**Kick-off memo: portable inspection ROV**

Dam owners, harbour crews and college marine workshops need to look at walls, intakes and hulls without sending a diver. We will build them a tethered underwater camera vehicle, 40 a year. They launch it by hand from a small boat and repair it on a bench with hand tools, no press.

**Targets**
- Depth 300 m (30 bar), IP68, fresh and sea water.
- At most 560 mm long, 430 wide and 460 high over everything, and 25 kg in air, for one locker and two hands.
- 1.5 knots ahead in still water. It must also dive, turn, reverse and sidestep along a wall at 0.2 m/s, leaning less than 10 degrees.
- At rest it hangs level within 5 degrees with the power off. Users trim it for fresh or sea water.
- The picture runs from straight down to straight up in 5 seconds, with at least 2,500 lumens wherever the camera looks.
- It is lifted by its tether or carried by hand at its full weight in air. A snagged vehicle is hauled astern with 700 N.
- It carries a 0.7 kg tool at the bow. Extra buoyancy may be fitted with the tool.

**Given interfaces**
- Tether: 10 mm across, with isolated 300 V DC, up to 750 W at the vehicle, an earth core, a data pair and a video pair.
- Our gripper clamps on a 19 mm round bar.

**Maker**
We are a small subsea equipment firm with machining, fabrication, welding, printing, composites and electronics assembly. Suppliers cover casting, moulding, forging, sheet work, rubber, heat treatment and plating.

---

## What 300 m and a snag ask for

- **Pressure:** 30 bar is 3 N/mm² on every housing.
- **Lifting:** the design mass is 21 kg, or 210 N. The 22 kg tallied below, 0.6 kg of sea-water weights and the 0.7 kg tool make 23.3 kg, so tether and handle each lift 229 N.
- **Snag:** 700 N astern on the tether eye.
- **Ahead:** at 1.5 knots (0.77 m/s) the drag is about ½ × 1000 × 0.77² × 0.142 m² = 42 N, taking a drag coefficient of 1. The tether adds to that.
- **Power:** 672 W at 48 V, through a converter about 90% efficient, uses the 750 W. That is 14 A for everything.

## Layout: weight low, foam high

Two side plates carry cross members. The float lies on top and both pressure housings hang low, so the vehicle rights itself. I estimate the buoyancy 60 mm above the weight, which gives at most 210 × 0.06 = 12.6 N m of righting moment.

| Choice | Taken | Alternative | Why it loses |
|---|---|---|---|
| Housings | Electronics 343 mm and camera 240 mm long, separate | One hull, end to end | 583 mm, over the 560 limit, and the camera could not tilt alone |
| Side plates | 12.7 mm HDPE, about 1.5 kg the pair | 5 mm aluminium | About 1.7 kg, and 1.1 kg of it in water needs 1.5 litres more foam |
| Thrusters | Four, the upright pair canted 25° | A fifth, crosswise | 5 × 3.1 A plus 1.4 A is 16.9 A, over 14 |
| Horizontal pair | Toed 9° | Parallel | With the same gaps it needs about 448 mm of width; the limit is 430 |
| Tilt | Whole camera housing turns | Camera tilts behind a dome | Fixed lamps would not follow the view |

The toe lets the horizontal tails pass outside the upright thrusters with about 6 mm to spare, while the nozzles stay between the plates.

## Sidestepping with two canted thrusters

Run in opposition, the upright pair gives at most 2 × 62 × sin 25° = 52 N sideways. Their axes cross near floor level, so this force also rolls the vehicle. At 0.2 m/s the drag is only about 4 N, and 4 × 0.17 m against 12.6 N m is some 3 degrees. Full opposed thrust would lean it by about 45 degrees, so the controller must hold the sideways force to 10 N, a limit that isn't in the model yet: 10 × 0.17 m against 12.6 N m is some 8 degrees.

## One thruster, used four times

The motor is a bought 150 W brushed unit with a 3.7:1 gearhead: 0.62 N m at 1,900 rpm, 1.2 N m peak. Without the gearhead the same motor gives roughly 0.19 N m, too little for a 101.6 mm propeller of 100 mm pitch. Full thrust is taken as 62 N.

- **Shaft:** 8 mm 316, in two 698 bearings. Water pushes it in with π/4 × 8² × 3 = 151 N, and thrust makes that 213 N. An Oldham coupling keeps this off the gearhead.
- **Seals:** two PTFE lips rated at 35 bar, with grease between, share one screw-in cartridge with the bearings.
- **Body:** 44.45 mm outside, 40.2 bore. The thinnest wall under pressure is at the front O-ring's 41.5 mm bore, where the hoop stress is 3 × 44.45 / (2 × 1.475) = 45 MPa.
- **Propellers:** left- and right-handed, in pairs.

All four bodies sit in saddles on one beam. Dowels set the angles.

## Tilting against 530 N

The housing turns on two fixed stubs. Only the starboard stub passes through to the dry side, so pressure pushes the housing that way with π/4 × 15² × 3 = 530 N. With friction of 0.1 at a 16 mm radius, the thrust washer asks 0.85 N m. An 18-tooth pinion on a 50-tooth gear turns the motor's 1 N m into a rated 2.5 N m at the axis, at 40 degrees/s. The rest is for seal drag and imbalance. There is no brake; gearhead friction holds the setting.

The camera lead enters through the hollow stub, so nothing outside flexes.

## Hauling and lifting

The tether eye sits in the middle of the rear float bar. At 700 N astern over a 245 mm span, the bending moment is 43 N m. The bar at its tapped hole has about 596 mm³ of section modulus, so 72 MPa. The pull also twists the bar with about 21 N m, and a 5 mm spring pin at each end holds that: it presses its acetal block with 9 MPa at most, and acetal yields at some 60. The float's studs see none of it. A straight lift of 229 N bends the bar in its weaker direction, along the hole: 14 N m on about 260 mm³ is 54 MPa.

The handle's two posts are cross-screwed into the foam: 115 N over 6 × 27 mm averages 0.71 MPa.

## Pieces and how 40 a year shapes them

At this volume no piece earns a mould or die.

| Pieces | Material | Process | What it asks of the shape |
|---|---|---|---|
| Side plates | HDPE | Routed | Window corners of 5 mm radius or more |
| Float | Rigid PVC foam | Milled, epoxy skin, paint | Scallops cut along each upright thruster |
| Bars, beam | 6061; acetal for tool and ballast bars | Sawn, then drilled or milled | Stock sections |
| Float blocks, handle, connector posts | Acetal | Milled | Simple profiles |
| Housings, caps, thruster metalwork | 6061 | Turned, some milling | Seats bored from few chuckings |
| Shafts, stubs | 316 | Turned, ground at seals | Plain journals |
| Nozzles, propellers, lead clip and sleeve | PA12 | Powder printed | No draft needed |
| Tray, camera chassis | 5052 | Laser and bend | One sheet each |
| Fixed gear, pinions | Brass, 303 | Turned, hobbed | Module 1 |
| Windows | Acrylic | Turned, polished | 10 mm flat discs |
| Camera brackets, canister feet | 6061 | Laser cut, drilled | Flat profiles |
| Trim weights, handle posts | 316, acetal | Sawn, turned | Stock sections |
| Saddles, beam flanges, bezels, reflectors | 6061 | Milled | Short blocks |
| Bar flanges, standoffs, spacers | 6061, 316 | Turned | Plain rounds |
| Circuit boards | FR4 | Etched, placed | Holes at the corners |

Bought: motors, converter, camera block, LED modules, connectors, pressure sensor, bearings, seals, anodes and fasteners.

## Leads that do no harm when crossed

Eight bulkheads stand in a row, 35 mm or more apart. Seven share one pin-out, so a lead in the wrong one harms nothing. The 300 V inlet is a size larger and takes no other plug. The tether's earth ends on that inlet's shell and on a screw in the converter cap. Thrusters get 12.4 A, the camera 1.2 and logic 0.2.

## Building and mending

1. Build the four thrusters and clamp them to the beam.
2. Slide the electronics tray into its tube, plugging leads at the mouth; close both caps.
3. Build the camera on its drive cap; close the tube.
4. Screw beam, housings and bars to the port plate, then add the starboard plate.
5. Fit the float with four wing nuts and trim in water.

To change shaft seals, take off the propeller nut, propeller, slip-fit pin and nozzle, then unscrew the cartridge with a pin spanner.

## Check against the brief

| Target | Verdict |
|---|---|
| 560 × 430 × 460 mm | Met: 502 × 391 over screw heads × 416 |
| 25 kg | Met: 21 kg by design; a tally of pieces suggests nearer 22, to be weighed |
| 300 m, IP68 | To be tested. The camera tube is the weak spot: its window flat leaves 4.5 mm of wall, and 3 mm under the O-ring grooves. Stress and buckling there and at the lens hole must be worked out before release. Zinc anodes guard thrusters and housings in sea water; their life isn't known yet |
| 1.5 knots | To be tested: 42 N plus tether drag, against 2 × 62 × cos 9° = 122 N static |
| Dive, turn, reverse, sidestep | To be tested; I estimate 3° of lean at 0.2 m/s sideways |
| Level within 5° | To be tested; I estimate 1.5° |
| Fresh and sea trim | To be tested. Two weights are fitted for fresh water; four more, packed with each vehicle, go on for sea water, which lifts about 0.55 kg more. At 12.7 mm thick those four would add only 0.44 kg in water and leave it 0.11 kg light, so all six are 16 mm, and four add 0.44 × 16 / 12.7 = 0.55 kg |
| Tilt in 5 s | Met at rated speed: 180 / 40 = 4.5 s; at full depth, with the seal's drag, to be tested |
| 2,500 lumens | Not shown. The LEDs give 2 × 1,500 = 3,000, turning with the camera, but reflectors, windows and heat may take only 500 of that, and the float shades the beams' edges when they point up. Measure the light in water at every tilt; if it falls short, fit stronger LED modules |
| Lift by tether or handle | To be tested. The bar is at 54 MPa; the handle relies on the foam around its two cross screws |
| 700 N haul | Missed. The bar holds: 72 MPa, where 6061-T6 yields at about 240. The eye falls short: it is rated for 140 kg in line, at best half of that sideways, and this is 71 kg sideways. An eye rated for such a side pull must replace it |
| 0.7 kg tool | Missed. The 19.05 mm bow bar takes the gripper, but the tool needs about 0.9 litre of extra foam, which the model doesn't have. Still to be worked out are the shape, place and fastening of a block that is fitted with the tool, at the bow to keep the vehicle level and clear of the camera's upward view |
| 300 V, 750 W | To be tested. The 14 A limit draws about 747 W if the converter reaches 90%; four thrusters cannot peak together |
| 10 mm tether | Met: a 10 mm clip, and a receptacle with 8 pins for the 7 cores |
| Bench repair | Met for shaft seals, which a vice pushes into their cartridge; pressed bushes and spring pins need a vice or a hammer |
| 40 a year | Met: no hard tooling |

design.py (build123d, millimetres) builds the pieces and their assembly, and ends with product, the parts list, where each made piece names the folder of its shop programs. Its other words: bodies: what moves as one, the first standing still; joins: how the copies of a body hold; joints: a tree, each at 0 in the pose drawn; couples: gears, screws, belts and cables; cables: drawn only; order: each copy with the way it comes from, and how far; show: about six seconds of the product at work; yearly: how many are made in a year; spec: the ratings, loads, sizes and flows of such a product; drives: what moves each axis; tools: tool points with their payload; balances: it walks, flies, swims or balances. Part 1 of 4:

FILE: design.py
"""X runs forward from the stern, Z up; starboard is -Y."""

import math

from build123d import *


# ---------------------------------------------------------------- fasteners and seals
PITCH = {2.5: 0.45, 3: 0.5, 4: 0.7, 5: 0.8, 6: 1, 8: 1.25}
CLEAR = {2.5: 2.9, 3: 3.4, 4: 4.5, 5: 5.5, 6: 6.6, 8: 9}
BUTTON = {2.5: (4.7, 1.5, 1.5), 3: (5.7, 1.65, 2), 4: (7.6, 2.2, 2.5), 5: (9.5, 2.75, 3), 6: (10.5, 3.3, 4)}  # ISO 7380: head, height, key
SOCKET = {3: (5.5, 3, 2.5), 4: (7, 4, 3)}  # ISO 4762: head, height, key
SUNK = {3: (6.72, 2), 4: (8.96, 2.5), 5: (11.2, 3)}  # ISO 10642: head, key
WASHER_T, TOOTHED_T = 1.6, 0.7  # ISO 7089 M6; DIN 6798 A M6, pressed flat
DOWEL_GRIP = 0.02  # dowel holes are reamed this much under
SPRING_PIN_D, SPRING_PIN_L, SPRING_PIN_WALL = 5, 40, 1  # ISO 8752; one keys each end of every round bar
PRY_D, PRY_REACH, PRY_ANGLES, CAN_PRY_DEEP, CAMERA_PRY_DEEP = 14, 6, (45, 225), 2.5, 1.2  # notches under the rim of each end cap
HULL_ANODE_D, HULL_ANODE_T, HULL_ANODE_TAP, CAMERA_ANODE_AT = 30, 5, 8, (0, -42)  # one on the port cap of each canister
DRILL_POINT = 0.3  # length of a drill's point for each mm of its diameter

# ---------------------------------------------------------------- frame
WIDTH, PLATE_T, PLATE_EDGE = 384, 12.7, 2
INNER = WIDTH / 2 - PLATE_T
PLATE_OUTLINE = [(-2.5, 0, 10), (10, 45, 120), (40, 109, 58), (0, 186, 10), (0, 266, 22), (60, 282, 300), (131, 292.5, 24), (189, 171.5, 20), (334, 171.5, 22),
                 (357, 287.5, 22), (420, 293.5, 400), (498, 294.5, 22), (502, 240, 200), (502, 138, 10), (464.5, 60, 28), (502, 40, 24), (502, 0, 24)]  # x, z, corner radius
PLATE_WINDOWS = [
    [(32, 238, 9), (86, 249.5, 5), (86, 229.5, 6), (133, 229.5, 6), (157.5, 176, 8), (152.5, 163.5, 6), (110, 153, 140), (64, 126, 13), (32, 190, 20)],
    [(208, 139, 64), (106, 139, 64), (72, 88, 80), (52.5, 43, 27), (113, 17, 30), (181, 17, 18), (208, 55, 20)],
    [(230, 37, 9), (234.5, 80, 120), (219, 145.5, 25), (336, 145.5, 12), (316.5, 37, 8)],
    [(338.5, 37, 6), (356.5, 131, 6), (406, 37, 7)],
    [(363.5, 164, 10), (376, 229.5, 7), (402.5, 229.5, 6), (402.5, 254.5, 6), (471.5, 254.5, 26), (471.5, 175, 8), (450, 170, 8), (450, 157, 8), (472, 148, 10), (424.5, 37.5, 7)]]
STERN_HOLE, STERN_HOLE_D, CENTRE_HOLE_D = (25, 24), 9.5, 4.1

BAR_D, BAR_SEAT_D = 19.05, 19.2
FLOAT_BARS = [(114, 246.5), (376.5, 246.5)]
BLOCK_W, BLOCK_H, BLOCK_L, BLOCK_R, BLOCK_SCREWS, BLOCK_TAP, BLOCK_LEAD_IN = 44, 28, 57, 3, (29.5, 15.2), 15, 0.4
STUD_Y, STUD_L, STUD_TOP = 135, 140, 378
BLOCK_PIN_DEEP = 28
FLOAT_BAR_HOLES = (-STUD_Y, 0, STUD_Y)
EYE_COLLAR, EYE_SEAT_T = 20, 2  # DIN 580 M8 on a saddle washer
CROSS_BARS = [(57.5, 101, -24), (478.5, 25, 45)]  # x, z, turn of the four screws
FLANGE_D, FLANGE_L, FLANGE_FLOOR, FLANGE_SCREW_R, FLANGE_PIN_Z, FLANGE_DOWEL_L = 40, 16, 5, 14.4, 10.5, 12
CROSS_BAR_L = 2 * (INNER - FLANGE_FLOOR)
BEAM, BEAM_W, BEAM_H, FLANGE_T = (200, 149.5), 28.575, 15.875, 9.5
BEAM_L = 2 * (INNER - FLANGE_T)
BEAM_FLANGE, BEAM_FLANGE_R, BEAM_SCREWS, BEAM_TURN = (38, 29), 6, (25.4, 16.5), -45
BEAM_END_SCREW, BEAM_TAP, BEAM_DOWEL_D, BEAM_DOWEL_L, BEAM_DOWEL_HOLE = 7.8, 10, 4, 20, 7
TETHER_D, P_CLIP_W, P_CLIP_T, P_CLIP_SCREW, P_CLIP_END = 10, 10, 1.2, 13, 18  # it leads the tether over the middle of the beam
BALLAST_BAR, BALLAST_W, BALLAST_SCREW = (315, 22), 50.8, 19
TOOL_BAR, TOOL_BAR_W, TOOL_SCREW = (451.5, 22), 31.75, 11
FLAT_BAR_T, FLAT_BAR_TAP = 12.7, 15
WEIGHT_STATIONS, WEIGHTS, WEIGHT_L, WEIGHT_T = (150, 122, 14, -14, -122, -150), 2, 25, 16  # two weights to port level it in fresh water; sea water takes all six
POSTS, POST_Z, POST_T, POST_SCREWS, POST_TAP = [(292, -70), (309.5, 100)], 81, 12.7, (6, 22), 14  # tool port, tether port; 120 is free before the second
POST_FOOT = BALLAST_BAR[1] + FLAT_BAR_T / 2 - POST_Z
POST_OUTLINE = [(-1, POST_FOOT), (29, POST_FOOT), (29, -27, 15), (15, -7, 15), (15, 15, 14.9), (-15, 15, 14.9), (-15, -12, 15), (-1, -35, 15)]
RECEPTACLE_THREAD, DUMMY_THREAD, TOOL_MOUTH = (20, 1.5), (16, 1), (3, 12)

# ---------------------------------------------------------------- float and handle
FLOAT_BOTTOM, FLOAT_TOP, FLOAT_EDGE = FLOAT_BARS[0][1] + BLOCK_H / 2, 367, 6
FLOAT_PLAN = [(8.5, 10, 12), (8.5, 178.5, 12), (425, 178.5, 100), (484, 164, 14), (484, 84, 14), (395, 84, 16)]  # the port half, from the tether slot to the bow notch
SLOT_END, SLOT_R = 150, 9.9
BAY_X, BAY, BAY_R, BAY_DEEP = 97, (142, 232), 25, 56  # under the stern, for the tether's shackle and a level trim; its air leaves by the slot
FLOAT_SIDE = [(7.5, 255), (490, 255), (485, FLOAT_TOP, 36), (175, FLOAT_TOP, 500), (66, 351.5, 200), (7.5, 325, 26)]
SCALLOP_R, NUT_SEAT_D, NUT_SEAT_Z, STUD_HOLE_D = 66, 40, 356, 9.5
HANDLE_X, HANDLE_T, HANDLE_EDGE, HANDLE_PIN_Z = 241.5, 14, 3, 381
HANDLE_POST_Y, HANDLE_POST_FLAT, HANDLE_POST_D, HANDLE_POST_DEEP, HANDLE_POST_HEAD = 61, 8.5, 16, 44, (22, 24)
CROSS_SCREW_Z, CROSS_SEAT_Y, CROSS_SEAT_D = 335, 77, 18
CROSS_SCREW_L = 45  # it passes the post and bears in the foam on both sides
EAR_IN, EAR_OUT = HANDLE_POST_Y + HANDLE_POST_FLAT, 79
HANDLE_OUTLINE = [(EAR_IN, 371, 4), (EAR_OUT, 371, 4), (EAR_OUT, 399, 10), (0, 422, 150), (-EAR_OUT, 399, 10), (-EAR_OUT, 371, 4), (-EAR_IN, 371, 4),
                  (-EAR_IN, 393, 3.5), (-50, 395, 30), (0, 408, 130), (50, 395, 30), (EAR_IN, 393, 3.5)]

# ---------------------------------------------------------------- thruster: z runs from the nozzle's exit to the tail; profiles are (diameter, z, chamfer)
BODY_D, SADDLE_H = 44.45, 28
TOE, CANT = 9, 25
HORIZONTAL_EXIT = (12, 105, BEAM[1] + BEAM_H / 2 + SADDLE_H)
VERTICAL_EXIT = (BEAM[0] + BEAM_W / 2 + SADDLE_H, 144, 308)
SADDLE_W, SADDLE_L, SADDLE_GAP, SADDLE_SCREW, SADDLE_SEAT, SADDLE_SEAT_D = 66, 25.4, 0.5, 8, 24.5, 8.2
CLAMP_SCREW, CAP_R, CAP_EAR, SADDLE_EAR, NUT_SLOT_W, NUT_SLOT_END = 28.5, 27, 16, 7, 7.2, 2  # the slot keeps the lock nut from turning
SADDLE_DOWEL, SADDLE_DOWEL_D, SADDLE_DOWEL_L, SADDLE_DOWEL_DEEP, SADDLE_DOWEL_PLAY = 5, 3, 10, 6, 0.1
NOZZLE_SECTION = [(52.3, 0, 0.7), (54.5, 0, 0.7), (57, 42, 7), (62.9, 46.5, 1.5), (62.9, 50.8, 1.5), (58, 50.8, 6), (52.3, 42, 16)]  # radius, z, corner radius; 1.5 clear of the blades
HUB_SECTION = [(11, 60), (13.5, 60), (22.4, 69), (22.4, 84), (19.5, 84), (19.5, 70), (11, 62)]
STRUT_OUTLINE, STRUT_T, STRUTS = [(56, 45), (61, 48), (61, 50.8), (25, 84), (20.5, 84), (20.5, 69), (13, 61), (40, 54)], 8, 3
PINCH_AT, PINCH_BOSS_D, PINCH_HEAD, PINCH_TIP, SLIT_W, SLIT_R = (26.5, 72), 8, 5.5, 11, 1, 36
PROP_D, PROP_PITCH, BLADES, PROP_HUB_D, PROP_Z, PROP_BORE = 101.6, 100, 3, 20, (14, 42), 8.3  # pitch and number of blades
BLADE_Z, BLADE_TURN, BLADE_SECTIONS = 27, -40, [(6, 20, 5.5), (20, 31, 4.4), (35, 45, 3.4), (52, 52, 2.6)]  # radius, chord, thickness
PIN_Z, PIN_D, PIN_L, PIN_HOLE_D, PIN_SINK_D = 39.5, 3, 14, 3.1, 3.8  # it slips out once the propeller is off
SEAL_D, SEAL_W, SEAL_Z, BEARING_D, BEARING_W, BEARING_Z = 14, 4, (57, 63), 19, 6, (70.5, 85.5)  # two seals with grease between them, and two 698 bearings
BACKING_Z, SHOULDER_Z, GEARHEAD_Z, MOTOR_SHAFT_L = SEAL_Z[1] + SEAL_W, BEARING_Z[1] + BEARING_W, 114, 8.5
COUPLING_D, COUPLING_Z, COUPLING_HUB, COUPLING_SCREWS, COUPLING_FLAT = 15, (93.5, 111.5), 6.2, (96.5, 108.5), 2.5
CARTRIDGE_OUT = [(14, 45, 0.5), (20, 62), (37, 71), (38.4, 71), (38.4, 73.8), (34.9, 73.8), (34.9, 75.3), (32.6, 75.3), (32.6, 77.3), (34.9, 77.3), (34.9, 78.3),
                 (32.6, 78.3), (32.6, 80.3), (34, 80.3), (34, 85, 0.7), (25, 85), (25, SHOULDER_Z - 0.5, 0.5)]
CARTRIDGE_IN = [(8.6, 45), (8.6, SEAL_Z[0]), (SEAL_D, SEAL_Z[0]), (SEAL_D, BACKING_Z, 0.4), (BEARING_D, BACKING_Z), (BEARING_D, SHOULDER_Z - 0.5, 0.4)]
SEAL_SPACER = (10, SEAL_D - 0.1, SEAL_Z[1] - SEAL_Z[0] - SEAL_W)  # bore, outside, length
BEARING_SPACER = (16, BEARING_D - 0.2, BEARING_Z[1] - BEARING_Z[0] - BEARING_W)
SHAFT_SPACER = (8.1, 10.5, BEARING_SPACER[2])  # between the inner rings
BACKING_OUT, BACKING_IN = [(18.8, BACKING_Z, 0.3), (18.8, BEARING_Z[0], 0.2)], [(8.4, BACKING_Z), (8.4, 69.3), (16, 69.3), (16, BEARING_Z[0])]
CARTRIDGE_THREAD, NOSE_FRONT_THREAD, SPANNER_Z, SPANNER_R, SPANNER_D, SPANNER_DEEP = (34, 1, 80.3, 85), (34, 1, 79.5, 86), 51.5, 8.2, 3, 2
NOSE_OUT = [(39, 74, 0.5), (39, 84), (BODY_D, 84, 0.5), (BODY_D, 87), (42.2, 87), (42.2, 98), (41.4, 99), (41.4, 101.5), (39.1, 101.5), (39.1, 103.5), (41.4, 103.5),
            (41.4, 105, 0.4), (39.6, 105), (39.6, GEARHEAD_Z, 0.5)]
NOSE_IN = [(35, 74, 0.5), (35, 79.5), (34, 79.5), (34, 86), (33, 86), (33, SHOULDER_Z), (16, SHOULDER_Z, 0.3), (16, COUPLING_Z[1]), (21, COUPLING_Z[1]), (21, GEARHEAD_Z, 0.3)]
GEARHEAD_SCREW_R, GEARHEAD_SEAT_D, GEARHEAD_SEAT = 13, 6, 3
LOCK_Z, LOCK_ANGLES, LOCK_TAP, NOSE_LAND_D = 95, (90, 180, 270), 6, NOSE_OUT[4][0]  # three screws on the wet side of the O-ring lock the nose in the body
BODY_OUT = [(BODY_D, 87, 0.3), (BODY_D, 212, 0.5), (42, 212), (42, 239, 0.5)]
BODY_IN = [(42.3, 87, 0.3), (42.3, 99), (41.5, 100.5), (41.5, 105.5), (40.2, 106.5), (40.2, 210), (26, 210), (26, 227), (27, 227), (27, 234), (28, 234), (28, 239, 0.4)]
BODY_REAR_THREAD, TAIL_THREAD = (27, 1, 227, 234), (27, 1, 228.5, 232.5)
ELBOW_Z, ELBOW_SEAT, ELBOW_SEAT_D, ELBOW_THREAD, ELBOW_R, ELBOW_BOOT, ELBOW_TURN = 222, 18.8, 18, (10, 1), 39, 16, 20
ANODE_Z, ANODE_T, TAIL_FACE, TAIL_TAP, TAIL_SPANNER_R, TAIL_SPANNER_DEEP = 247, 3, 243, 9, 13, 1.5
TAIL_OUT = [(27, 228.5, 0.7), (27, 232.5), (25.6, 232.5), (25.6, 234.5), (27.9, 234.5), (27.9, 235.7), (25.6, 235.7), (25.6, 237.7), (27.9, 237.7), (27.9, 239),
            (42, 239, 0.3), (42, TAIL_FACE, 2.5), (9, TAIL_FACE), (9, ANODE_Z)]
SHAFT_OUT = [(6, 3, 0.7), (6, 13.5), (4.6, 13.5), (4.6, 15.5), (8, 15.5, 0.5), (8, BEARING_Z[0] - 0.95), (7.6, BEARING_Z[0] - 0.95), (7.6, BEARING_Z[0] - 0.05), (8, BEARING_Z[0] - 0.05),
             (8, SHOULDER_Z), (10.5, SHOULDER_Z), (10.5, 93), (5.98, 93), (5.98, 99.5, 0.3)]
SHAFT_THREAD = (6, 1, 3, 13.5)
THRUSTER_MOTOR_D, THRUSTER_GEAR_L, THRUSTER_MOTOR_L, TERMINAL_L = 40, 24, 71, 5

# ---------------------------------------------------------------- electronics canister: z along its axis to starboard, x forward, y up
CAN, CAN_D, CAN_WAIST_D, CAN_BORE, CAN_FLANGE_L, SEAL_BORE = (143, 74), 120.65, 110, 95.25, 22, 98
FOOT_T, CAN_CAP_T, CAN_SPIGOT, CAN_RECESS_D, CAN_FLOOR = 7.94, 9.5, 16, 85, -4.5
CAN_HALF = INNER - FOOT_T - CAN_CAP_T
CAN_SCREW_R, CAN_TAP, CLOSING_ANGLES, FOOT_ANGLES = 55, 13, (135, 315), (243.5, 296.5)
CAN_TUBE_OUT = [(CAN_D, -CAN_HALF, 0.5), (CAN_D, CAN_FLANGE_L - CAN_HALF), (CAN_WAIST_D, CAN_FLANGE_L - CAN_HALF), (CAN_WAIST_D, CAN_HALF - CAN_FLANGE_L),
                (CAN_D, CAN_HALF - CAN_FLANGE_L), (CAN_D, CAN_HALF, 0.5)]
CAN_TUBE_IN = [(SEAL_BORE + 2, -CAN_HALF), (SEAL_BORE, 3 - CAN_HALF), (SEAL_BORE, 18 - CAN_HALF), (CAN_BORE, 20 - CAN_HALF), (CAN_BORE, CAN_HALF - 20),
               (SEAL_BORE, CAN_HALF - 18), (SEAL_BORE, CAN_HALF - 3), (SEAL_BORE + 2, CAN_HALF)]
GROOVES, GROOVE_W, GROOVE_D = (2.2, 6.85), 3.15, 94  # from the spigot's tip; O-rings 92 x 2.5 are stretched 2% onto them
VENT_SEAT_D, VENT_SEAT_Z, VENT_THREAD = 28, 7.5, (10, 1)
BRICK, BRICK_HOLES, TRAY_SCREWS, CAP_TAP = (57.9, 61, 12.7), (48.3, 50.8), [(-23, 20), (23, 20), (-23, -5), (23, -5)], 7  # standard half brick
BRICK_PINS = {"+in": (-1, 17.8, 1), "on": (-1, 7.6, 1), "-in": (-1, -17.8, 1), "+out": (1, 17.8, 2), "+sense": (1, 7.6, 1), "-sense": (1, -7.6, 1), "-out": (1, -17.8, 2)}  # row, y, diameter
BRICK_PIN_L, PIN_PLAY, SPACER_L = 8, 0.3, 5
PORT_DIP, PORT_SEAT, PORT_SEAT_D, PORT_THREAD, PORT_END, PORT_PITCH, SENSOR_Z = 10, 53.8, 21, (12, 1), 124, 35, 104  # a finger passes between the plugs
PORTS = {name: PORT_END - PORT_PITCH * k for k, name in enumerate(["starboard", "starboard vertical", "lamp", "tool", "camera", "port vertical", "port"])}
TETHER_SEAT, TETHER_SEAT_D, TETHER_THREAD, TETHER_NOSE = 53.3, 26, (16, 1), (20, 1)  # the 300 V inlet is a size larger, and mates with no other plug
BULKHEAD_HEX, BULKHEAD_STUD, NOSE_THREAD, NOSE_L, PLUG_L = 5, 9, (15, 1), 10, 38
TRAY_T, TRAY_R, TRAY_DECK, TRAY_W, TRAY_END, TRAY_LIP, TRAY_LIP_FROM = 2.28, 2.4, -22, 68, -117, 10, 144  # underside of the deck
TRAY_WALL, TRAY_WALL_W, TRAY_WALL_TOP, TRAY_WALL_CORNER, TRAY_VENT_D = CAN_HALF + CAN_FLOOR, 56, 27, 5, 12
BOARD_T, BOARD_INSET, BOARD_HOLE_D, CLINCH_D, TRAY_CLINCH_L, CHASSIS_CLINCH_L = 1.6, 4.5, 3.2, 4.2, 8, 10
GAP_PAD = (56, 20, 7)  # free; the board squeezes it by 18%
EARTH_AT, TAG_T, TAG_EYE = (0, 36), 0.3, 10.5
DRIVER_BOARD, DRIVER_Z = (80, 64), (104, -75)
CONTROL_BOARD, CONTROL_Z = (94, 64), 14.5
POWER_BOARD = tuple(span + 2 * BOARD_INSET for span in BRICK_HOLES)
DRIVER_PLUGS = {"power": (-16, 25), "logic": (14, 26), "motor A": (16, -25), "motor B": (-16, -25)}
CONTROL_PLUGS = {"power": (-30.5, 26), "port driver": (-13, 26), "depth": (6, 26), "starboard driver": (26, 26), "tether": (-31, -26), "camera": (-13, -26), "tool": (9, -26), "lamp": (27, -26), "leak": (42, 0)}
POWER_PLUGS = {"tether": (-11.5, 23), "starboard driver": (11.5, 24), "control": (11.5, 13.5), "port driver": (11.5, 3)}
SERVICE_REACH, CAP_SLACK = 20, 70  # how far a socket stands out of the tube while it is plugged, and how far the converter's cap comes off
LEAK_Y = -35

# ---------------------------------------------------------------- camera canister: z along the tilt axis to starboard, x the way it looks
TILT, TILT_POSE, CAMERA_D, CAMERA_HALF, CAMERA_CAP_T, CAMERA_SPIGOT = (419.5, 145.5), 5, 118, 117, 3, 19
CAMERA_TUBE_OUT = [(CAMERA_D, -CAMERA_HALF, 0.3), (CAMERA_D, CAMERA_HALF, 0.3)]
MOUTH_D, MOUTH_L = 99.4, 7  # the O-rings pass the rim screws' holes without touching them
CAMERA_TUBE_IN = [(MOUTH_D, -CAMERA_HALF, 0.3), (MOUTH_D, MOUTH_L - CAMERA_HALF), (SEAL_BORE, MOUTH_L + 2 - CAMERA_HALF), (SEAL_BORE, CAMERA_HALF - MOUTH_L - 2),
                  (MOUTH_D, CAMERA_HALF - MOUTH_L), (MOUTH_D, CAMERA_HALF, 0.3)]
RIM_ANGLES, RIM_Z, RIM_HEAD_R, RIM_TAP = (60, 180, 300), 5, 58.8, 8
FACE_X, FACE_HALF, LAMP_Z, LENS_HOLE_D, LAMP_WIRE, LAMP_WIRE_D = 53.5, 91, 66, 30, 9, 4
BEZEL_W, BEZEL_R, BEZEL_T, BEZEL_SCREWS, BEZEL_SEAT, BEZEL_SEAT_D, BEZEL_TAP, APERTURE_D, APERTURE_FLARE = 48, 5.5, 13, 37, 11.5, 6.2, 5.3, 34, 2
WINDOW_D, WINDOW_T, WINDOW_PLAY, FACE_GROOVE, FACE_GROOVE_DEEP = 42, 10, 0.2, (35.6, 41), 1.5  # for O-rings 36 x 2
REFLECTOR_T, REFLECTOR_THROAT, LED_D, LED_T = 9, 18, 24, 1.6
DRIVE_CAP_IN = [(17, -CAMERA_SPIGOT, 0.3), (17, -4.5), (26, -4.5), (26, CAMERA_CAP_T, 0.5)]
IDLE_CAP_IN, IDLE_RECESS_D, IDLE_RECESS_Z = [(0, -CAMERA_SPIGOT), (0, -8.5), (17, -8.5), (17, CAMERA_CAP_T, 0.3)], 84, -13
IDLE_VENT_Y, DESICCANT, DESICCANT_Y = 34, (30, 20, 5), -15
THRUST_T, STUB_FLANGE_T, STUB_SCREW_R, STUB_TURN, STUB_PILOT_D, BRACKET_T = 1.5, 7, 20, 65, 22, 6.35
STUB_Z = CAMERA_HALF + CAMERA_CAP_T + THRUST_T
BRACKET_Z = STUB_Z + STUB_FLANGE_T
CONNECTOR_Z, CONNECTOR_TURN, CONNECTOR_BLOCK, JAM_NUT_T = BRACKET_Z + 7, 232, (26, 20, 18), 5
CONNECTOR_NOSE = (CONNECTOR_BLOCK[0] / 2, 0, JAM_NUT_T + CONNECTOR_BLOCK[2] / 2)
STUB_FLANGE = [(14.97, STUB_Z), (50, STUB_Z, 0.5), (50, BRACKET_Z, 0.5), (STUB_PILOT_D - 0.05, BRACKET_Z), (STUB_PILOT_D - 0.05, CONNECTOR_Z, 0.5)]
GEAR_Z, GEAR_FACE, MODULE, GEAR_TEETH, PINION_TEETH, BACKLASH = 88.5, 8, 1, 50, 18, 0.08
GEAR_BORE, GEAR_HUB, PINION_BORE, PINION_HUB, STUB_FLAT = 14, (26, 7), 4, (13, 6), 6.2
PINION_SOCKET, PINION_BUSH = 11.5, (8, 10, 8)
PINION_JOURNAL = [(7.96, GEAR_FACE), (7.96, GEAR_FACE + 8.5, 0.6)]  # the motor's pinion runs in the cap as well
DRIVE_STUB_OUT = [(GEAR_BORE - 0.03, 81, 0.5), (GEAR_BORE - 0.03, GEAR_Z + GEAR_FACE), (14.97, GEAR_Z + GEAR_FACE, 0.25), *STUB_FLANGE]
DRIVE_STUB_IN, STUB_THREAD = [(8, 81, 0.5), (8, 122), (11, 122), (11, 125), (12, 125), (12, CONNECTOR_Z)], (12, 1, 125, CONNECTOR_Z)
SLEEVE_OUT, SLEEVE_IN = [(7.6, 72), (7.6, 122), (10.6, 122), (10.6, 126.2)], [(5.2, 72, 0.3), (5.2, 126.2, 1)]
IDLE_STUB_OUT = [(14.97, 109.5, 0.8), *STUB_FLANGE]
CENTRES, MOTOR_ANGLE, POT_ANGLE = MODULE * (GEAR_TEETH + PINION_TEETH) / 2, 160, 20
STOP_R, STOP_SLOT, STOP_SWING, STOP_PIN_D, STOP_PIN_L, STOP_DEEP = 17.5, 7, 91, 6, 16, 8
CHASSIS_T, CHASSIS_R, PILLAR_L, PILLARS = 3.04, 3.2, 18, [(-31, -10), (31, -10), (0, 33)]
CHASSIS_WALL, CHASSIS_DECK, CHASSIS_W, CHASSIS_END, CHASSIS_CORNER, CHASSIS_WIRE_D = CAMERA_HALF - CAMERA_SPIGOT - PILLAR_L, -23, 76, -92, 3, 14
CHASSIS_OUTLINE = [(38, -14), (45, 0, 10), (43, 20, 10), (22, 41, 10)]  # one side of the end wall
TILT_MOTOR_D, TILT_MOTOR_L, TILT_BOSS_D, TILT_SCREW_R, POT_BUSH_D = 22, 72, 12, 8.5, 7
BLOCK_CAMERA_X, BLOCK_CAMERA_W, BLOCK_CAMERA_SCREWS = (-19, 30, 44), 40, [(-10, -13), (-10, 13), (20, -13), (20, 13)]  # back, front, lens
CAMERA_BOARD, CAMERA_BOARD_Z = (66, 72), -57
CAMERA_PLUGS = {"lead": (-1, -31), "block": (28, 8), "motor": (28, -17), "pot": (28, -7), "starboard lamp": (10, 31), "port lamp": (-10, 31), "leak": (28, 21)}
STANDOFFS, STANDOFF_D, STANDOFF_TAP = [(300.5, 159), (459.5, 163.5)], 12.7, 14
STANDOFF_L = INNER - BRACKET_Z - BRACKET_T
STANDOFF_OUT = [(STANDOFF_D, 0, 0.5), (STANDOFF_D, STANDOFF_L, 0.5)]
BRACKET_OUTLINE = [(292, 150, 8), (375, 142, 40), (402, 118, 25), (440, 118, 25), (468, 155, 12), (468, 179, 4), (459, 179, 4), (454, 170.5, 4), (292, 170.5, 8)]
LEAD_D, LEAD_L, LEAD_Y, LEAD_ANGLE, LEAD_OFFSET, LEAD_TIP, LEAD_GROOVE = 13, 72, -167, 64, 14.5, 22, (11, -13, -10)
CLIP_WALL, CLIP_L, CLIP_PLAY, CLIP_MOUTH, CLIP_JAW_END, CLIP_SCREW, CLIP_BOSS_D, CLIP_SEAT = 1.5, 10, 0.3, 12, 3, (4, 10.5), 8, 2


# ================================================================ shapes that several pieces share
def polar(radius, angle):
    return radius * math.cos(math.radians(angle)), radius * math.sin(math.radians(angle))


def grid(width, height):
    return [(sx * width / 2, sy * height / 2) for sx in (-1, 1) for sy in (-1, 1)]


def outline(corners, plane=Plane.XY):
    """A face from its corners (x, y) or (x, y, radius)."""
    with BuildSketch() as sketch:
        Polygon(*[c[:2] for c in corners], align=None)
        for x, y, *radius in corners:
            if radius:
                fillet(sketch.vertices().sort_by_distance((x, y, 0))[0], radius[0])
    face = sketch.face()
    return plane * (face if face.normal_at().Z > 0 else -face)


def contours(outside, inside=None):
    """The outer and inner contour of a turned piece as (radius, z), with their chamfers drawn out."""
    inside = inside or [(0, outside[0][1]), (0, outside[-1][1])]
    ring = [*outside, *inside[::-1]]
    spots = [Vector(p[0] / 2, p[1]) for p in ring]
    drawn = [[spot + (spots[(k + step) % len(ring)] - spot).normalized() * p[2] for step in (-1, 1)] if len(p) > 2 else [spot] for k, (p, spot) in enumerate(zip(ring, spots))]
    flat = lambda corners: [(v.X, v.Y) for corner in corners for v in corner]
    return flat(drawn[:len(outside)]), flat(drawn[len(outside):])[::-1]


def section(outside, inside=None):
    outer, inner = contours(outside, inside)
    return outline(outer + inner[::-1], Plane.XZ)


def tap_drill(d):
    return round(d - PITCH[d], 2 if d < 3 else 1)


def drill_depth(d, depth):
    """How deep the tap drill's full diameter goes under a thread of this depth."""
    return depth + 1.5 * PITCH[d]


def tapped(d, depth):
    """The room of a blind tapped hole that runs down from z = 0."""
    core, floor = tap_drill(d), drill_depth(d, depth)
    with BuildPart() as hole:
        revolve(outline([(0, 3), (d / 2, 3), (d / 2, -depth), (core / 2, -depth), (core / 2, -floor), (0, -floor - DRILL_POINT * core)], Plane.XZ), Axis.Z)
    return hole.part


def drilled(d, depth):
    """The room of a blind hole that runs down from z = 0."""
    with BuildPart() as hole:
        revolve(outline([(0, 3), (d / 2, 3), (d / 2, -depth), (0, -depth - DRILL_POINT * d)], Plane.XZ), Axis.Z)
    return hole.part


def facing(origin, way):
    """A place whose z points this way."""
    return Location(Plane(origin, z_dir=way))


def radial(radius, angle, z):
    """A place on a cylinder about z, whose own z points outward and whose own x lies along the axis."""
    return Location(Plane((*polar(radius, angle), z), x_dir=(0, 0, 1), z_dir=(*polar(1, angle), 0)))


def bar_ends(half_length, screw):
    """The places of the two screws in each end of a bar that lies along y."""
    return [facing((x, s * half_length, 0), (0, s, 0)) for s in (-1, 1) for x in (-screw, screw)]


def spigot(length, end=0):
    """A cap's spigot with its two O-ring grooves; the cap's shoulder lies at z = 0."""
    d = SEAL_BORE - 0.1
    return [(d, -length, 0.8), *[p for g in GROOVES for p in [(d, g - length), (GROOVE_D, g - length), (GROOVE_D, g + GROOVE_W - length), (d, g + GROOVE_W - length)]], (d, end)]


def pry_notches(rim_d, depth):
    """The floors of the two notches in a cap's shoulder, in which a turned blade lifts the cap off its tube."""
    return [Pos(*polar(rim_d / 2 - PRY_REACH + PRY_D / 2, angle), depth) for angle in PRY_ANGLES]


def teeth(count):
    """An involute spur gear of 20 degrees, with a tooth on +x."""
    pitch_r = MODULE * count / 2
    base, tip, root = pitch_r * math.cos(math.radians(20)), pitch_r + MODULE, pitch_r - 1.25 * MODULE
    roll = lambda r: math.tan(a := math.acos(min(base / r, 1))) - a
    half = lambda r: math.degrees((math.pi * MODULE / 2 - BACKLASH) / (2 * pitch_r) + roll(pitch_r) - roll(r))
    start = max(base, root)
    radii = [start, (start + pitch_r) / 2, pitch_r, (pitch_r + tip) / 2, tip]
    with BuildSketch() as gear:
        with BuildLine():
            for k in range(count):
                middle, following = 360 * k / count, 360 * (k + 1) / count
                for side in (-1, 1):
                    Spline(*[polar(r, middle + side * half(r)) for r in radii])
                    if root < base:
                        Line(polar(root, middle + side * half(root)), polar(base, middle + side * half(base)))
                Line(polar(tip, middle - half(tip)), polar(tip, middle + half(tip)))
                Line(polar(root, middle + half(root)), polar(root, following - half(root)))
        make_face()
    return gear.face()


UP, DOWN = (Align.CENTER, Align.CENTER, Align.MIN), (Align.CENTER, Align.CENTER, Align.MAX)
FLIP = Rot(0, 180, 0)
SIDES = (-1, 1)  # starboard, port
CAN_CAP_OUT = [*spigot(CAN_SPIGOT), (CAN_D, 0, 0.3), (CAN_D, CAN_CAP_T, 1)]
CAMERA_CAP_OUT = [*spigot(CAMERA_SPIGOT, 0.2 - MOUTH_L), (MOUTH_D - 0.1, 0.2 - MOUTH_L, 0.3), (MOUTH_D - 0.1, 0), (CAMERA_D, 0, 0.3), (CAMERA_D, CAMERA_CAP_T, 1)]
CAN_RECESS = [(CAN_RECESS_D, -CAN_SPIGOT, 0.5), (CAN_RECESS_D, CAN_FLOOR)]
VENT_CAP_IN = [*CAN_RECESS, (VENT_THREAD[0], CAN_FLOOR), (VENT_THREAD[0], VENT_SEAT_Z), (VENT_SEAT_D, VENT_SEAT_Z), (VENT_SEAT_D, CAN_CAP_T, 1)]
CONVERTER_CAP_IN = [*CAN_RECESS, (0, CAN_FLOOR), (0, CAN_CAP_T)]
FOOT_EARS = [polar(CAN_SCREW_R, angle) for angle in FOOT_ANGLES]
FOOT_SCREWS = [(x, 9 - CAN[1]) for x, _ in FOOT_EARS]
FOOT_OUTLINE = [(-32, -72, 3), (32, -72, 3), (32, -42, 7), (17, -42, 7), (17, -58, 4), (-17, -58, 4), (-17, -42, 7), (-32, -42, 7)]
FLANGE_OUT = [(FLANGE_D, 0, 0.5), (FLANGE_D, FLANGE_L, 1)]
FLANGE_IN = [(BEAM_DOWEL_D - DOWEL_GRIP, 0), (BEAM_DOWEL_D - DOWEL_GRIP, FLANGE_FLOOR), (BAR_SEAT_D, FLANGE_FLOOR), (BAR_SEAT_D, FLANGE_L, 0.5)]
HANDLE_POST_OUT = [(HANDLE_POST_D - 0.1, -HANDLE_POST_DEEP, 1), (HANDLE_POST_D - 0.1, 0), (HANDLE_POST_HEAD[0], 0, 0.5), (*HANDLE_POST_HEAD, 3)]
WINDOW_OUT = [(WINDOW_D, 0, 0.3), (WINDOW_D, WINDOW_T, 0.3)]
BEAM_FLANGE_HOLES = [tuple((Rot(0, 0, BEAM_TURN) * Pos(*p)).position)[:2] for p in grid(*BEAM_SCREWS)]

# Screw holes of a side plate, as (x, z)
BLOCK_HOLES = [(x + dx, z + dz) for x, z in FLOAT_BARS for dx, dz in grid(*BLOCK_SCREWS)]
FLANGE_HOLES = [*[(x + dx, z + dz) for x, z, turn in CROSS_BARS for dx, dz in (polar(FLANGE_SCREW_R, turn + 45 + 90 * k) for k in range(4))],
                *[(BEAM[0] + dx, BEAM[1] + dz) for dx, dz in BEAM_FLANGE_HOLES], *[(CAN[0] + dx, CAN[1] + dz) for dx, dz in FOOT_SCREWS]]
BAR_HOLES = [*[(BALLAST_BAR[0] + s * BALLAST_SCREW, BALLAST_BAR[1]) for s in SIDES], *[(TOOL_BAR[0], TOOL_BAR[1] + s * TOOL_SCREW) for s in SIDES], *STANDOFFS]
CENTRE_HOLES = [BEAM, *[bar[:2] for bar in CROSS_BARS]]
PLATE_HOLES = [(CENTRE_HOLES, CENTRE_HOLE_D), (FLANGE_HOLES + BAR_HOLES, CLEAR[5]), (BLOCK_HOLES, CLEAR[6]), ([STERN_HOLE], STERN_HOLE_D)]

# Thrusters: starboard, port, starboard vertical, port vertical. Their own y points away from the beam.
THRUSTER_NAMES = ["starboard", "port", "starboard vertical", "port vertical"]
THRUSTERS = [*[Location(Plane((HORIZONTAL_EXIT[0], s * HORIZONTAL_EXIT[1], HORIZONTAL_EXIT[2]), x_dir=(*polar(1, 90 + s * TOE), 0), z_dir=(*polar(1, s * TOE), 0))) for s in SIDES],
             *[Location(Plane((VERTICAL_EXIT[0], s * VERTICAL_EXIT[1], VERTICAL_EXIT[2]), x_dir=(0, *polar(1, -s * CANT)), z_dir=(0, *polar(1, -90 - s * CANT)))) for s in SIDES]]
CLAMP_Z = 2 * [(BEAM[0] - HORIZONTAL_EXIT[0]) / math.cos(math.radians(TOE))] + 2 * [(VERTICAL_EXIT[2] - BEAM[1]) / math.cos(math.radians(CANT))]
CLAMPS = [thruster * Pos(0, 0, z) for thruster, z in zip(THRUSTERS, CLAMP_Z)]
BEAM_PLACE = Pos(BEAM[0], 0, BEAM[1])
SADDLE_HOLES = [BEAM_PLACE.inverse() * clamp * facing((s * SADDLE_SCREW, -SADDLE_H, 0), (0, 1, 0)) for clamp in CLAMPS for s in SIDES]
SADDLE_DOWELS = [BEAM_PLACE.inverse() * clamp * facing((0, -SADDLE_H, s * SADDLE_DOWEL), (0, 1, 0)) for clamp in CLAMPS for s in SIDES]
P_CLIP_HOLE = Pos(0, P_CLIP_SCREW, BEAM_H / 2)
FLOAT_BAR_PINS, CROSS_BAR_PINS = [[facing((0, 0, s * (INNER - deep)), (1, 0, 0)) for s in SIDES] for deep in (BLOCK_PIN_DEEP, FLANGE_PIN_Z)]

# Boards, as places in their canister; a board's x lies along the canister's axis
CAN_BOARD_Y, CAMERA_BOARD_Y = TRAY_DECK + TRAY_CLINCH_L, CHASSIS_DECK - CHASSIS_T + CHASSIS_CLINCH_L
on_deck = lambda height, z: Location(Plane((0, height, z), x_dir=(0, 0, 1), z_dir=(0, 1, 0)))
board_holes = lambda size: grid(size[0] - 2 * BOARD_INSET, size[1] - 2 * BOARD_INSET)
CAN_BOARDS = [(DRIVER_BOARD, DRIVER_Z[0]), (DRIVER_BOARD, DRIVER_Z[1]), (CONTROL_BOARD, CONTROL_Z)]
TRAY_STANDOFFS = [(x, z + dz) for size, z in CAN_BOARDS for dz, x in board_holes(size)]
CHASSIS_STANDOFFS = [(x, CAMERA_BOARD_Z + dz) for dz, x in board_holes(CAMERA_BOARD)]
MOTOR_AT, POT_AT = polar(CENTRES, MOTOR_ANGLE), polar(CENTRES, POT_ANGLE)
MOTOR_SCREWS = [(MOTOR_AT[0] + x, MOTOR_AT[1] + y) for x, y in (polar(TILT_SCREW_R, 45 + 90 * k) for k in range(4))]
PORT_Z = (LAMP_Z, -LAMP_Z, 0)  # the lamps and the camera


# ================================================================ frame
def make_side_plate():
    with BuildPart() as plate:
        extrude(outline(PLATE_OUTLINE), PLATE_T)
        for window in PLATE_WINDOWS:
            extrude(outline(window), PLATE_T, mode=Mode.SUBTRACT)
        fillet(plate.edges().group_by(Axis.Z)[0] + plate.edges().group_by(Axis.Z)[-1], PLATE_EDGE)
        with BuildSketch():
            for holes, d in PLATE_HOLES:
                with Locations(*holes):
                    Circle(d / 2)
        extrude(amount=PLATE_T, mode=Mode.SUBTRACT)
    return plate.part


def make_float_block():
    with BuildPart() as block:
        with BuildSketch():
            RectangleRounded(BLOCK_W, BLOCK_H, BLOCK_R)
            Circle(BAR_SEAT_D / 2, mode=Mode.SUBTRACT)
        extrude(amount=-BLOCK_L)
        chamfer(block.edges().filter_by(GeomType.CIRCLE).filter_by(lambda e: abs(e.radius - BAR_SEAT_D / 2) < 0.01), BLOCK_LEAD_IN)
        with Locations(*grid(*BLOCK_SCREWS)):
            add(tapped(6, BLOCK_TAP), mode=Mode.SUBTRACT)
        with Locations(facing((0, 0, STUD_Y - INNER), (0, 1, 0))):
            Cylinder(CLEAR[8] / 2, BLOCK_H, align=UP, mode=Mode.SUBTRACT)
        with Locations(facing((0, 0, -BLOCK_PIN_DEEP), (1, 0, 0))):
            Hole(SPRING_PIN_D / 2)
    return block.part


def make_float_bar():
    """Two steel pins key it in its blocks against the tether's pull on the eye in the middle hole; the studs only hold the float."""
    with BuildPart() as bar:
        Cylinder(BAR_D / 2, 2 * INNER)
        with Locations(*[facing((0, 0, z), (0, 1, 0)) for z in FLOAT_BAR_HOLES]):
            Hole(8 / 2)
        with Locations(*FLOAT_BAR_PINS):
            Hole(SPRING_PIN_D / 2)
    return bar.part


def make_cross_bar():
    with BuildPart() as bar:
        Cylinder(BAR_D / 2, CROSS_BAR_L)
        with Locations(*CROSS_BAR_PINS):
            Hole(SPRING_PIN_D / 2)
    return bar.part


def make_bar_flange():
    with BuildPart() as flange:
        revolve(section(FLANGE_OUT, FLANGE_IN), Axis.Z)
        with PolarLocations(FLANGE_SCREW_R, 4, 45):
            Hole(5 / 2)
        with Locations(facing((0, 0, FLANGE_PIN_Z), (1, 0, 0))):
            Hole(SPRING_PIN_D / 2)
    return flange.part


def make_thruster_beam():
    with BuildPart() as beam:
        Box(BEAM_W, BEAM_L, BEAM_H)
        with Locations(*SADDLE_HOLES, P_CLIP_HOLE, *bar_ends(BEAM_L / 2, BEAM_END_SCREW)):
            add(tapped(4, BEAM_TAP), mode=Mode.SUBTRACT)
        with Locations(*SADDLE_DOWELS):
            add(drilled(SADDLE_DOWEL_D - DOWEL_GRIP, SADDLE_DOWEL_DEEP + 1), mode=Mode.SUBTRACT)
        with Locations(*[facing((0, s * BEAM_L / 2, 0), (0, s, 0)) for s in SIDES]):
            add(drilled(CENTRE_HOLE_D, BEAM_DOWEL_HOLE), mode=Mode.SUBTRACT)
    return beam.part


def make_beam_flange():
    """Countersunk on both faces, so that one piece serves both sides."""
    with BuildPart() as flange:
        with BuildSketch():
            RectangleRounded(*BEAM_FLANGE, BEAM_FLANGE_R, rotation=BEAM_TURN)
        extrude(amount=FLANGE_T / 2, both=True)
        with Locations(*BEAM_FLANGE_HOLES):
            Hole(5 / 2)
        Hole((BEAM_DOWEL_D - DOWEL_GRIP) / 2)
        with Locations(*[facing((x, 0, s * FLANGE_T / 2), (0, 0, s)) for s in SIDES for x in (-BEAM_END_SCREW, BEAM_END_SCREW)]):
            CounterSinkHole(CLEAR[4] / 2, SUNK[4][0] / 2, counter_sink_angle=90)
    return flange.part


def make_flat_bar(width, screw):
    with BuildPart() as bar:
        Box(width, 2 * INNER, FLAT_BAR_T)
        with Locations(*bar_ends(INNER, screw)):
            add(tapped(5, FLAT_BAR_TAP), mode=Mode.SUBTRACT)
    return bar.part


def make_tool_bar():
    return make_flat_bar(TOOL_BAR_W, TOOL_SCREW)


POST_HOLES = [(x + dx - BALLAST_BAR[0], y) for x, y in POSTS for dx in POST_SCREWS]
WEIGHT_HOLES = [(s * BALLAST_W / 4, y) for y in WEIGHT_STATIONS for s in SIDES]


def make_ballast_bar():
    with BuildPart() as bar:
        add(make_flat_bar(BALLAST_W, BALLAST_SCREW))
        with Locations(*POST_HOLES, *WEIGHT_HOLES):
            Hole(CLEAR[5] / 2)
    return bar.part


def make_trim_weight():
    with BuildPart() as weight:
        Box(BALLAST_W, WEIGHT_L, WEIGHT_T)
        with Locations(*[(x, 0) for x, _ in WEIGHT_HOLES[:2]]):
            Hole(5 / 2)
    return weight.part


def make_connector_post():
    with BuildPart() as post:
        extrude(outline(POST_OUTLINE), POST_T / 2, both=True)
        Hole(RECEPTACLE_THREAD[0] / 2)
        with Locations(*[facing((x, POST_FOOT, 0), (0, -1, 0)) for x in POST_SCREWS]):
            add(tapped(5, POST_TAP), mode=Mode.SUBTRACT)
    return post.part


# ================================================================ float and handle
NUT_SEATS = [(x, s * STUD_Y) for x, _ in FLOAT_BARS for s in SIDES]
FLOAT_OUTLINE = [(SLOT_END, FLOAT_PLAN[0][1], SLOT_R), *FLOAT_PLAN, *[(x, -y, r) for x, y, r in FLOAT_PLAN[::-1]], (SLOT_END, -FLOAT_PLAN[0][1], SLOT_R)]


def make_float_skin():
    with BuildPart() as skin:
        extrude(outline(FLOAT_OUTLINE, Plane.XY.offset(FLOAT_BOTTOM)), FLOAT_TOP)
        extrude(outline(FLOAT_SIDE, Plane.XZ), WIDTH, both=True, mode=Mode.INTERSECT)
        with Locations(*THRUSTERS[2:]):
            Cylinder(SCALLOP_R, 260, mode=Mode.SUBTRACT)
        normals = {}
        for face in skin.faces():
            for edge in face.edges():
                normals.setdefault(edge, []).append(face.normal_at(edge @ 0.5))
        fillet([edge for edge, n in normals.items() if n[0].get_angle(n[-1]) > 3], FLOAT_EDGE)
    return skin.part


def bay_outline(inset=0):
    with BuildSketch(Plane.XY.offset(FLOAT_BOTTOM)) as bay:
        with Locations((BAY_X, 0)):
            RectangleRounded(BAY[0] - 2 * inset, BAY[1] - 2 * inset, max(BAY_R - inset, BAY_R / 2))
    return bay.sketch.face()


def make_float():
    with BuildPart() as block:
        add(make_float_skin())
        extrude(bay_outline(), BAY_DEEP, dir=(0, 0, 1), mode=Mode.SUBTRACT)
        with Locations(*[(x, y, NUT_SEAT_Z) for x, y in NUT_SEATS]):
            Cylinder(NUT_SEAT_D / 2, 20, align=UP, mode=Mode.SUBTRACT)
            Hole(STUD_HOLE_D / 2)
        for s in SIDES:
            with Locations((HANDLE_X, s * HANDLE_POST_Y, FLOAT_TOP)):
                Hole(HANDLE_POST_D / 2, HANDLE_POST_DEEP + 1)
            with Locations(facing((HANDLE_X, s * CROSS_SEAT_Y, CROSS_SCREW_Z), (0, s, 0))):
                Cylinder(CROSS_SEAT_D / 2, 20, align=UP, mode=Mode.SUBTRACT)
                add(drilled(CLEAR[6], CROSS_SCREW_L), mode=Mode.SUBTRACT)
    return block.part


def make_handle():
    with BuildPart() as handle:
        extrude(outline(HANDLE_OUTLINE), HANDLE_T / 2, both=True)
        fillet(handle.edges().group_by(Axis.Z)[0] + handle.edges().group_by(Axis.Z)[-1], HANDLE_EDGE)
        with Locations(facing((0, HANDLE_PIN_Z, 0), (1, 0, 0))):
            Hole(CLEAR[6] / 2, EAR_OUT + 1)
    return handle.part


def make_handle_post():
    with BuildPart() as post:
        revolve(section(HANDLE_POST_OUT), Axis.Z)
        with Locations((HANDLE_POST_FLAT, 0, 0)):
            Box(10, 30, 30, align=(Align.MIN, Align.CENTER, Align.MIN), mode=Mode.SUBTRACT)
        with Locations(*[facing((0, 0, z - FLOAT_TOP), (1, 0, 0)) for z in (HANDLE_PIN_Z, CROSS_SCREW_Z)]):
            Hole(6 / 2)
    return post.part


# ================================================================ thruster
def nut_slots():
    """Each slot runs in from the saddle's side, under its ear."""
    with BuildSketch(Plane.XZ.offset(SADDLE_EAR)) as slots:
        for s in SIDES:
            SlotCenterPoint((s * (CLAMP_SCREW + NUT_SLOT_END), 0), (s * (CLAMP_SCREW - NUT_SLOT_END), 0), NUT_SLOT_W)
    return slots.sketch.faces()


def make_saddle():
    with BuildPart() as saddle:
        with BuildSketch():
            add(outline([(-SADDLE_W / 2, -SADDLE_GAP), (-SADDLE_W / 2, -18, 4), (-20, -SADDLE_H, 4), (20, -SADDLE_H, 4), (SADDLE_W / 2, -18, 4), (SADDLE_W / 2, -SADDLE_GAP)]))
            Circle(BODY_D / 2, mode=Mode.SUBTRACT)
        extrude(amount=SADDLE_L / 2, both=True)
        with Locations(*[facing((s * SADDLE_SCREW, -SADDLE_SEAT, 0), (0, 1, 0)) for s in SIDES]):
            Cylinder(SADDLE_SEAT_D / 2, 10, align=UP, mode=Mode.SUBTRACT)
            Hole(CLEAR[4] / 2)
        with Locations(*[facing((s * CLAMP_SCREW, -SADDLE_GAP, 0), (0, 1, 0)) for s in SIDES]):
            Hole(CLEAR[4] / 2)
        extrude(nut_slots(), SADDLE_H, dir=(0, -1, 0), mode=Mode.SUBTRACT)
        with Locations(*[facing((0, -SADDLE_H, s * SADDLE_DOWEL), (0, 1, 0)) for s in SIDES]):
            Hole((SADDLE_DOWEL_D + SADDLE_DOWEL_PLAY) / 2)
    return saddle.part

def make_saddle_cap():
    with BuildPart() as cap:
        with BuildSketch():
            side = [(SADDLE_W / 2, SADDLE_GAP), (SADDLE_W / 2, CAP_EAR, 1), (21, CAP_EAR, 7), (12, CAP_R, 10)]
            add(outline([*side, *[(-x, *rest) for x, *rest in side[::-1]]]))
            Circle(BODY_D / 2, mode=Mode.SUBTRACT)
        extrude(amount=SADDLE_L / 2, both=True)
        with Locations(*[facing((s * CLAMP_SCREW, CAP_EAR, 0), (0, 1, 0)) for s in SIDES]):
            Hole(CLEAR[4] / 2)
    return cap.part


PINCHES = [Rot(0, 0, 360 * k / STRUTS) * facing((PINCH_AT[0], PINCH_HEAD, PINCH_AT[1]), (0, 1, 0)) for k in range(STRUTS)]


def make_nozzle():
    """The hub is slit through the root of each strut, and three cross screws draw it shut on the nose."""
    planes = [Plane.XZ.rotated((0, 0, 360 * k / STRUTS)) for k in range(STRUTS)]
    with BuildPart() as nozzle:
        revolve(outline(NOZZLE_SECTION, Plane.XZ), Axis.Z)
        revolve(outline(HUB_SECTION, Plane.XZ), Axis.Z)
        for plane in planes:
            extrude(outline(STRUT_OUTLINE, plane), STRUT_T / 2, both=True)
        with Locations(*PINCHES):
            Cylinder(PINCH_BOSS_D / 2, PINCH_HEAD + PINCH_TIP, align=DOWN)
            Cylinder(3.9 / 2, PINCH_HEAD, align=DOWN, mode=Mode.SUBTRACT)
            Cylinder(2.7 / 2, PINCH_HEAD + PINCH_TIP, align=DOWN, mode=Mode.SUBTRACT)
        for plane in planes:
            extrude(outline([(5, 50), (SLIT_R, 50), (SLIT_R, 90), (5, 90)], plane), SLIT_W / 2, both=True, mode=Mode.SUBTRACT)
    return nozzle.part


def make_propeller(hand):
    with BuildPart() as blade:
        for radius, chord, thickness in BLADE_SECTIONS:
            with BuildSketch(Plane((radius, 0, BLADE_Z), x_dir=(0, 1, 0), z_dir=(1, 0, 0))):
                Ellipse(chord / 2, thickness / 2, rotation=hand * math.degrees(math.atan(PROP_PITCH / (2 * math.pi * radius))))
        loft()
        Cylinder(PROP_D / 2, PROP_Z[1], align=UP, mode=Mode.INTERSECT)
    with BuildPart() as propeller:
        revolve(section([(PROP_HUB_D - 6, PROP_Z[0]), (PROP_HUB_D, PROP_Z[0] + 3), (PROP_HUB_D, PROP_Z[1], 1)]), Axis.Z)
        with PolarLocations(0, BLADES, BLADE_TURN):
            add(blade.part)
        Hole(PROP_BORE / 2, PROP_Z[1])
        with Locations((0, 0, PIN_Z - PIN_D / 2)):
            Box(PIN_D + 0.3, PIN_L + 1, 10, align=UP, mode=Mode.SUBTRACT)  # slot for the drive pin
    return propeller.part


def make_right_propeller():
    return make_propeller(1)


def make_left_propeller():
    return make_propeller(-1)


CARTRIDGE_SPANNER = [radial(SPANNER_R, angle, SPANNER_Z) for angle in (90, 270)]
GEARHEAD_SEATS = [Pos(*polar(GEARHEAD_SCREW_R, 45 + 90 * k), SHOULDER_Z + GEARHEAD_SEAT) * FLIP for k in range(4)]
locks = lambda d: [radial(d / 2, angle, LOCK_Z) for angle in LOCK_ANGLES]


def make_seal_cartridge():
    """Seals and bearings sit in one bore. Screwed home, it clamps the outer rings against the nose."""
    with BuildPart() as cartridge:
        revolve(section(CARTRIDGE_OUT, CARTRIDGE_IN), Axis.Z)
        with Locations(*CARTRIDGE_SPANNER):
            add(drilled(SPANNER_D, SPANNER_DEEP), mode=Mode.SUBTRACT)
    return cartridge.part


def make_seal_backing():
    """At 300 m the water pushes the shaft seals inward with 310 N; this ring passes that to the bearings' outer rings, clear of the circlip."""
    with BuildPart() as backing:
        revolve(section(BACKING_OUT, BACKING_IN), Axis.Z)
    return backing.part


def make_seal_spacer():
    """It backs the outer seal, and the room inside it is packed with grease."""
    return make_ring(*SEAL_SPACER)


def make_bearing_spacer():
    return make_ring(*BEARING_SPACER)


def make_shaft_spacer():
    return make_ring(*SHAFT_SPACER)


def make_thruster_nose():
    with BuildPart() as nose:
        revolve(section(NOSE_OUT, NOSE_IN), Axis.Z)
        with Locations(*GEARHEAD_SEATS):
            Cylinder(GEARHEAD_SEAT_D / 2, GEARHEAD_SEAT, align=UP, mode=Mode.SUBTRACT)
            Hole(CLEAR[3] / 2, GEARHEAD_Z - SHOULDER_Z)
        with Locations(radial(0, 0, COUPLING_SCREWS[1])):
            Cylinder(CLEAR[3] / 2, BODY_D, align=UP, mode=Mode.SUBTRACT)  # way to the coupling's set screw
        with Locations(*locks(NOSE_LAND_D)):
            add(tapped(3, LOCK_TAP), mode=Mode.SUBTRACT)
    return nose.part


def make_thruster_body():
    with BuildPart() as body:
        revolve(section(BODY_OUT, BODY_IN), Axis.Z)
        with Locations(radial(ELBOW_SEAT, 0, ELBOW_Z)):
            Cylinder(ELBOW_SEAT_D / 2, 10, align=UP, mode=Mode.SUBTRACT)
            Hole(ELBOW_THREAD[0] / 2, ELBOW_SEAT)
        with Locations(*locks(BODY_D)):
            Hole(CLEAR[3] / 2, 5)
    return body.part


def make_tail_cap():
    with BuildPart() as cap:
        revolve(section(TAIL_OUT), Axis.Z)
        with Locations((0, 0, ANODE_Z)):
            add(tapped(4, TAIL_TAP), mode=Mode.SUBTRACT)
        with Locations((0, 0, TAIL_FACE)), PolarLocations(TAIL_SPANNER_R, 2, 90):
            add(drilled(SPANNER_D, TAIL_SPANNER_DEEP), mode=Mode.SUBTRACT)
    return cap.part


def make_propeller_shaft():
    with BuildPart() as shaft:
        revolve(section(SHAFT_OUT), Axis.Z)
        with Locations(*[radial(SHAFT_OUT[4][0] / 2, angle, PIN_Z) for angle in (90, 270)]):
            CounterSinkHole(PIN_HOLE_D / 2, PIN_SINK_D / 2, 5, counter_sink_angle=90)  # no edge cuts the seals' lips as they pass
        with Locations((COUPLING_FLAT, 0, COUPLING_Z[0])):
            Box(2, 10, 10, align=(Align.MIN, Align.CENTER, Align.MIN), mode=Mode.SUBTRACT)
    return shaft.part


# ================================================================ electronics canister
CAN_ENDS = [Pos(0, 0, CAN_HALF), Pos(0, 0, -CAN_HALF) * FLIP]
CAN_SCREWS = [polar(CAN_SCREW_R, angle) for angle in CLOSING_ANGLES + FOOT_ANGLES]
PORT_SEATS = [*[radial(PORT_SEAT, -PORT_DIP, z) for z in PORTS.values()], radial(PORT_SEAT, 180 + PORT_DIP, SENSOR_Z)]
TETHER_PORT = radial(TETHER_SEAT, -PORT_DIP, -PORT_END)
BRICK_PIN_HOLES = {name: ((row * BRICK_HOLES[0] / 2, y), d + PIN_PLAY) for name, (row, y, d) in BRICK_PINS.items()}


def make_canister_tube():
    with BuildPart() as tube:
        revolve(section(CAN_TUBE_OUT, CAN_TUBE_IN), Axis.Z)
        with Locations(*CAN_ENDS), Locations(*CAN_SCREWS):
            add(tapped(6, CAN_TAP), mode=Mode.SUBTRACT)
        for seats, seat_d, (d, _) in ((PORT_SEATS, PORT_SEAT_D, PORT_THREAD), ([TETHER_PORT], TETHER_SEAT_D, TETHER_THREAD)):
            with Locations(*seats):
                Cylinder(seat_d / 2, 5, align=UP, mode=Mode.SUBTRACT)
                Hole(d / 2, 12)
    return tube.part


def make_canister_cap(inside, blind_holes):
    with BuildPart() as cap:
        revolve(section(CAN_CAP_OUT, inside), Axis.Z)
        with Locations(*CAN_SCREWS):
            Hole(CLEAR[6] / 2)
        with Locations(*[facing((x, y, CAN_FLOOR), (0, 0, -1)) for x, y in blind_holes]):
            add(tapped(3, CAP_TAP), mode=Mode.SUBTRACT)
        with Locations(*pry_notches(CAN_D, CAN_PRY_DEEP)):
            Cylinder(PRY_D / 2, CAN_PRY_DEEP, align=DOWN, mode=Mode.SUBTRACT)
    return cap.part


def make_vent_cap():
    return make_canister_cap(VENT_CAP_IN, TRAY_SCREWS)


def make_converter_cap():
    with BuildPart() as cap:
        add(make_canister_cap(CONVERTER_CAP_IN, [*grid(*BRICK_HOLES), EARTH_AT]))
        with Locations((0, 0, CAN_CAP_T)):
            add(tapped(4, HULL_ANODE_TAP), mode=Mode.SUBTRACT)
    return cap.part


def make_canister_foot():
    with BuildPart() as foot:
        extrude(outline(FOOT_OUTLINE), FOOT_T)
        with Locations(*FOOT_EARS):
            Hole(CLEAR[6] / 2)
        with Locations(*FOOT_SCREWS):
            Hole(5 / 2)
    return foot.part


def quarter(radius, thickness):
    """The section of a 90 degree bend about the origin, between +x and -y."""
    with BuildSketch() as bend:
        Circle(radius + thickness)
        Circle(radius, mode=Mode.SUBTRACT)
        Rectangle(50, 50, align=(Align.MIN, Align.MAX), mode=Mode.INTERSECT)
    return bend.face()
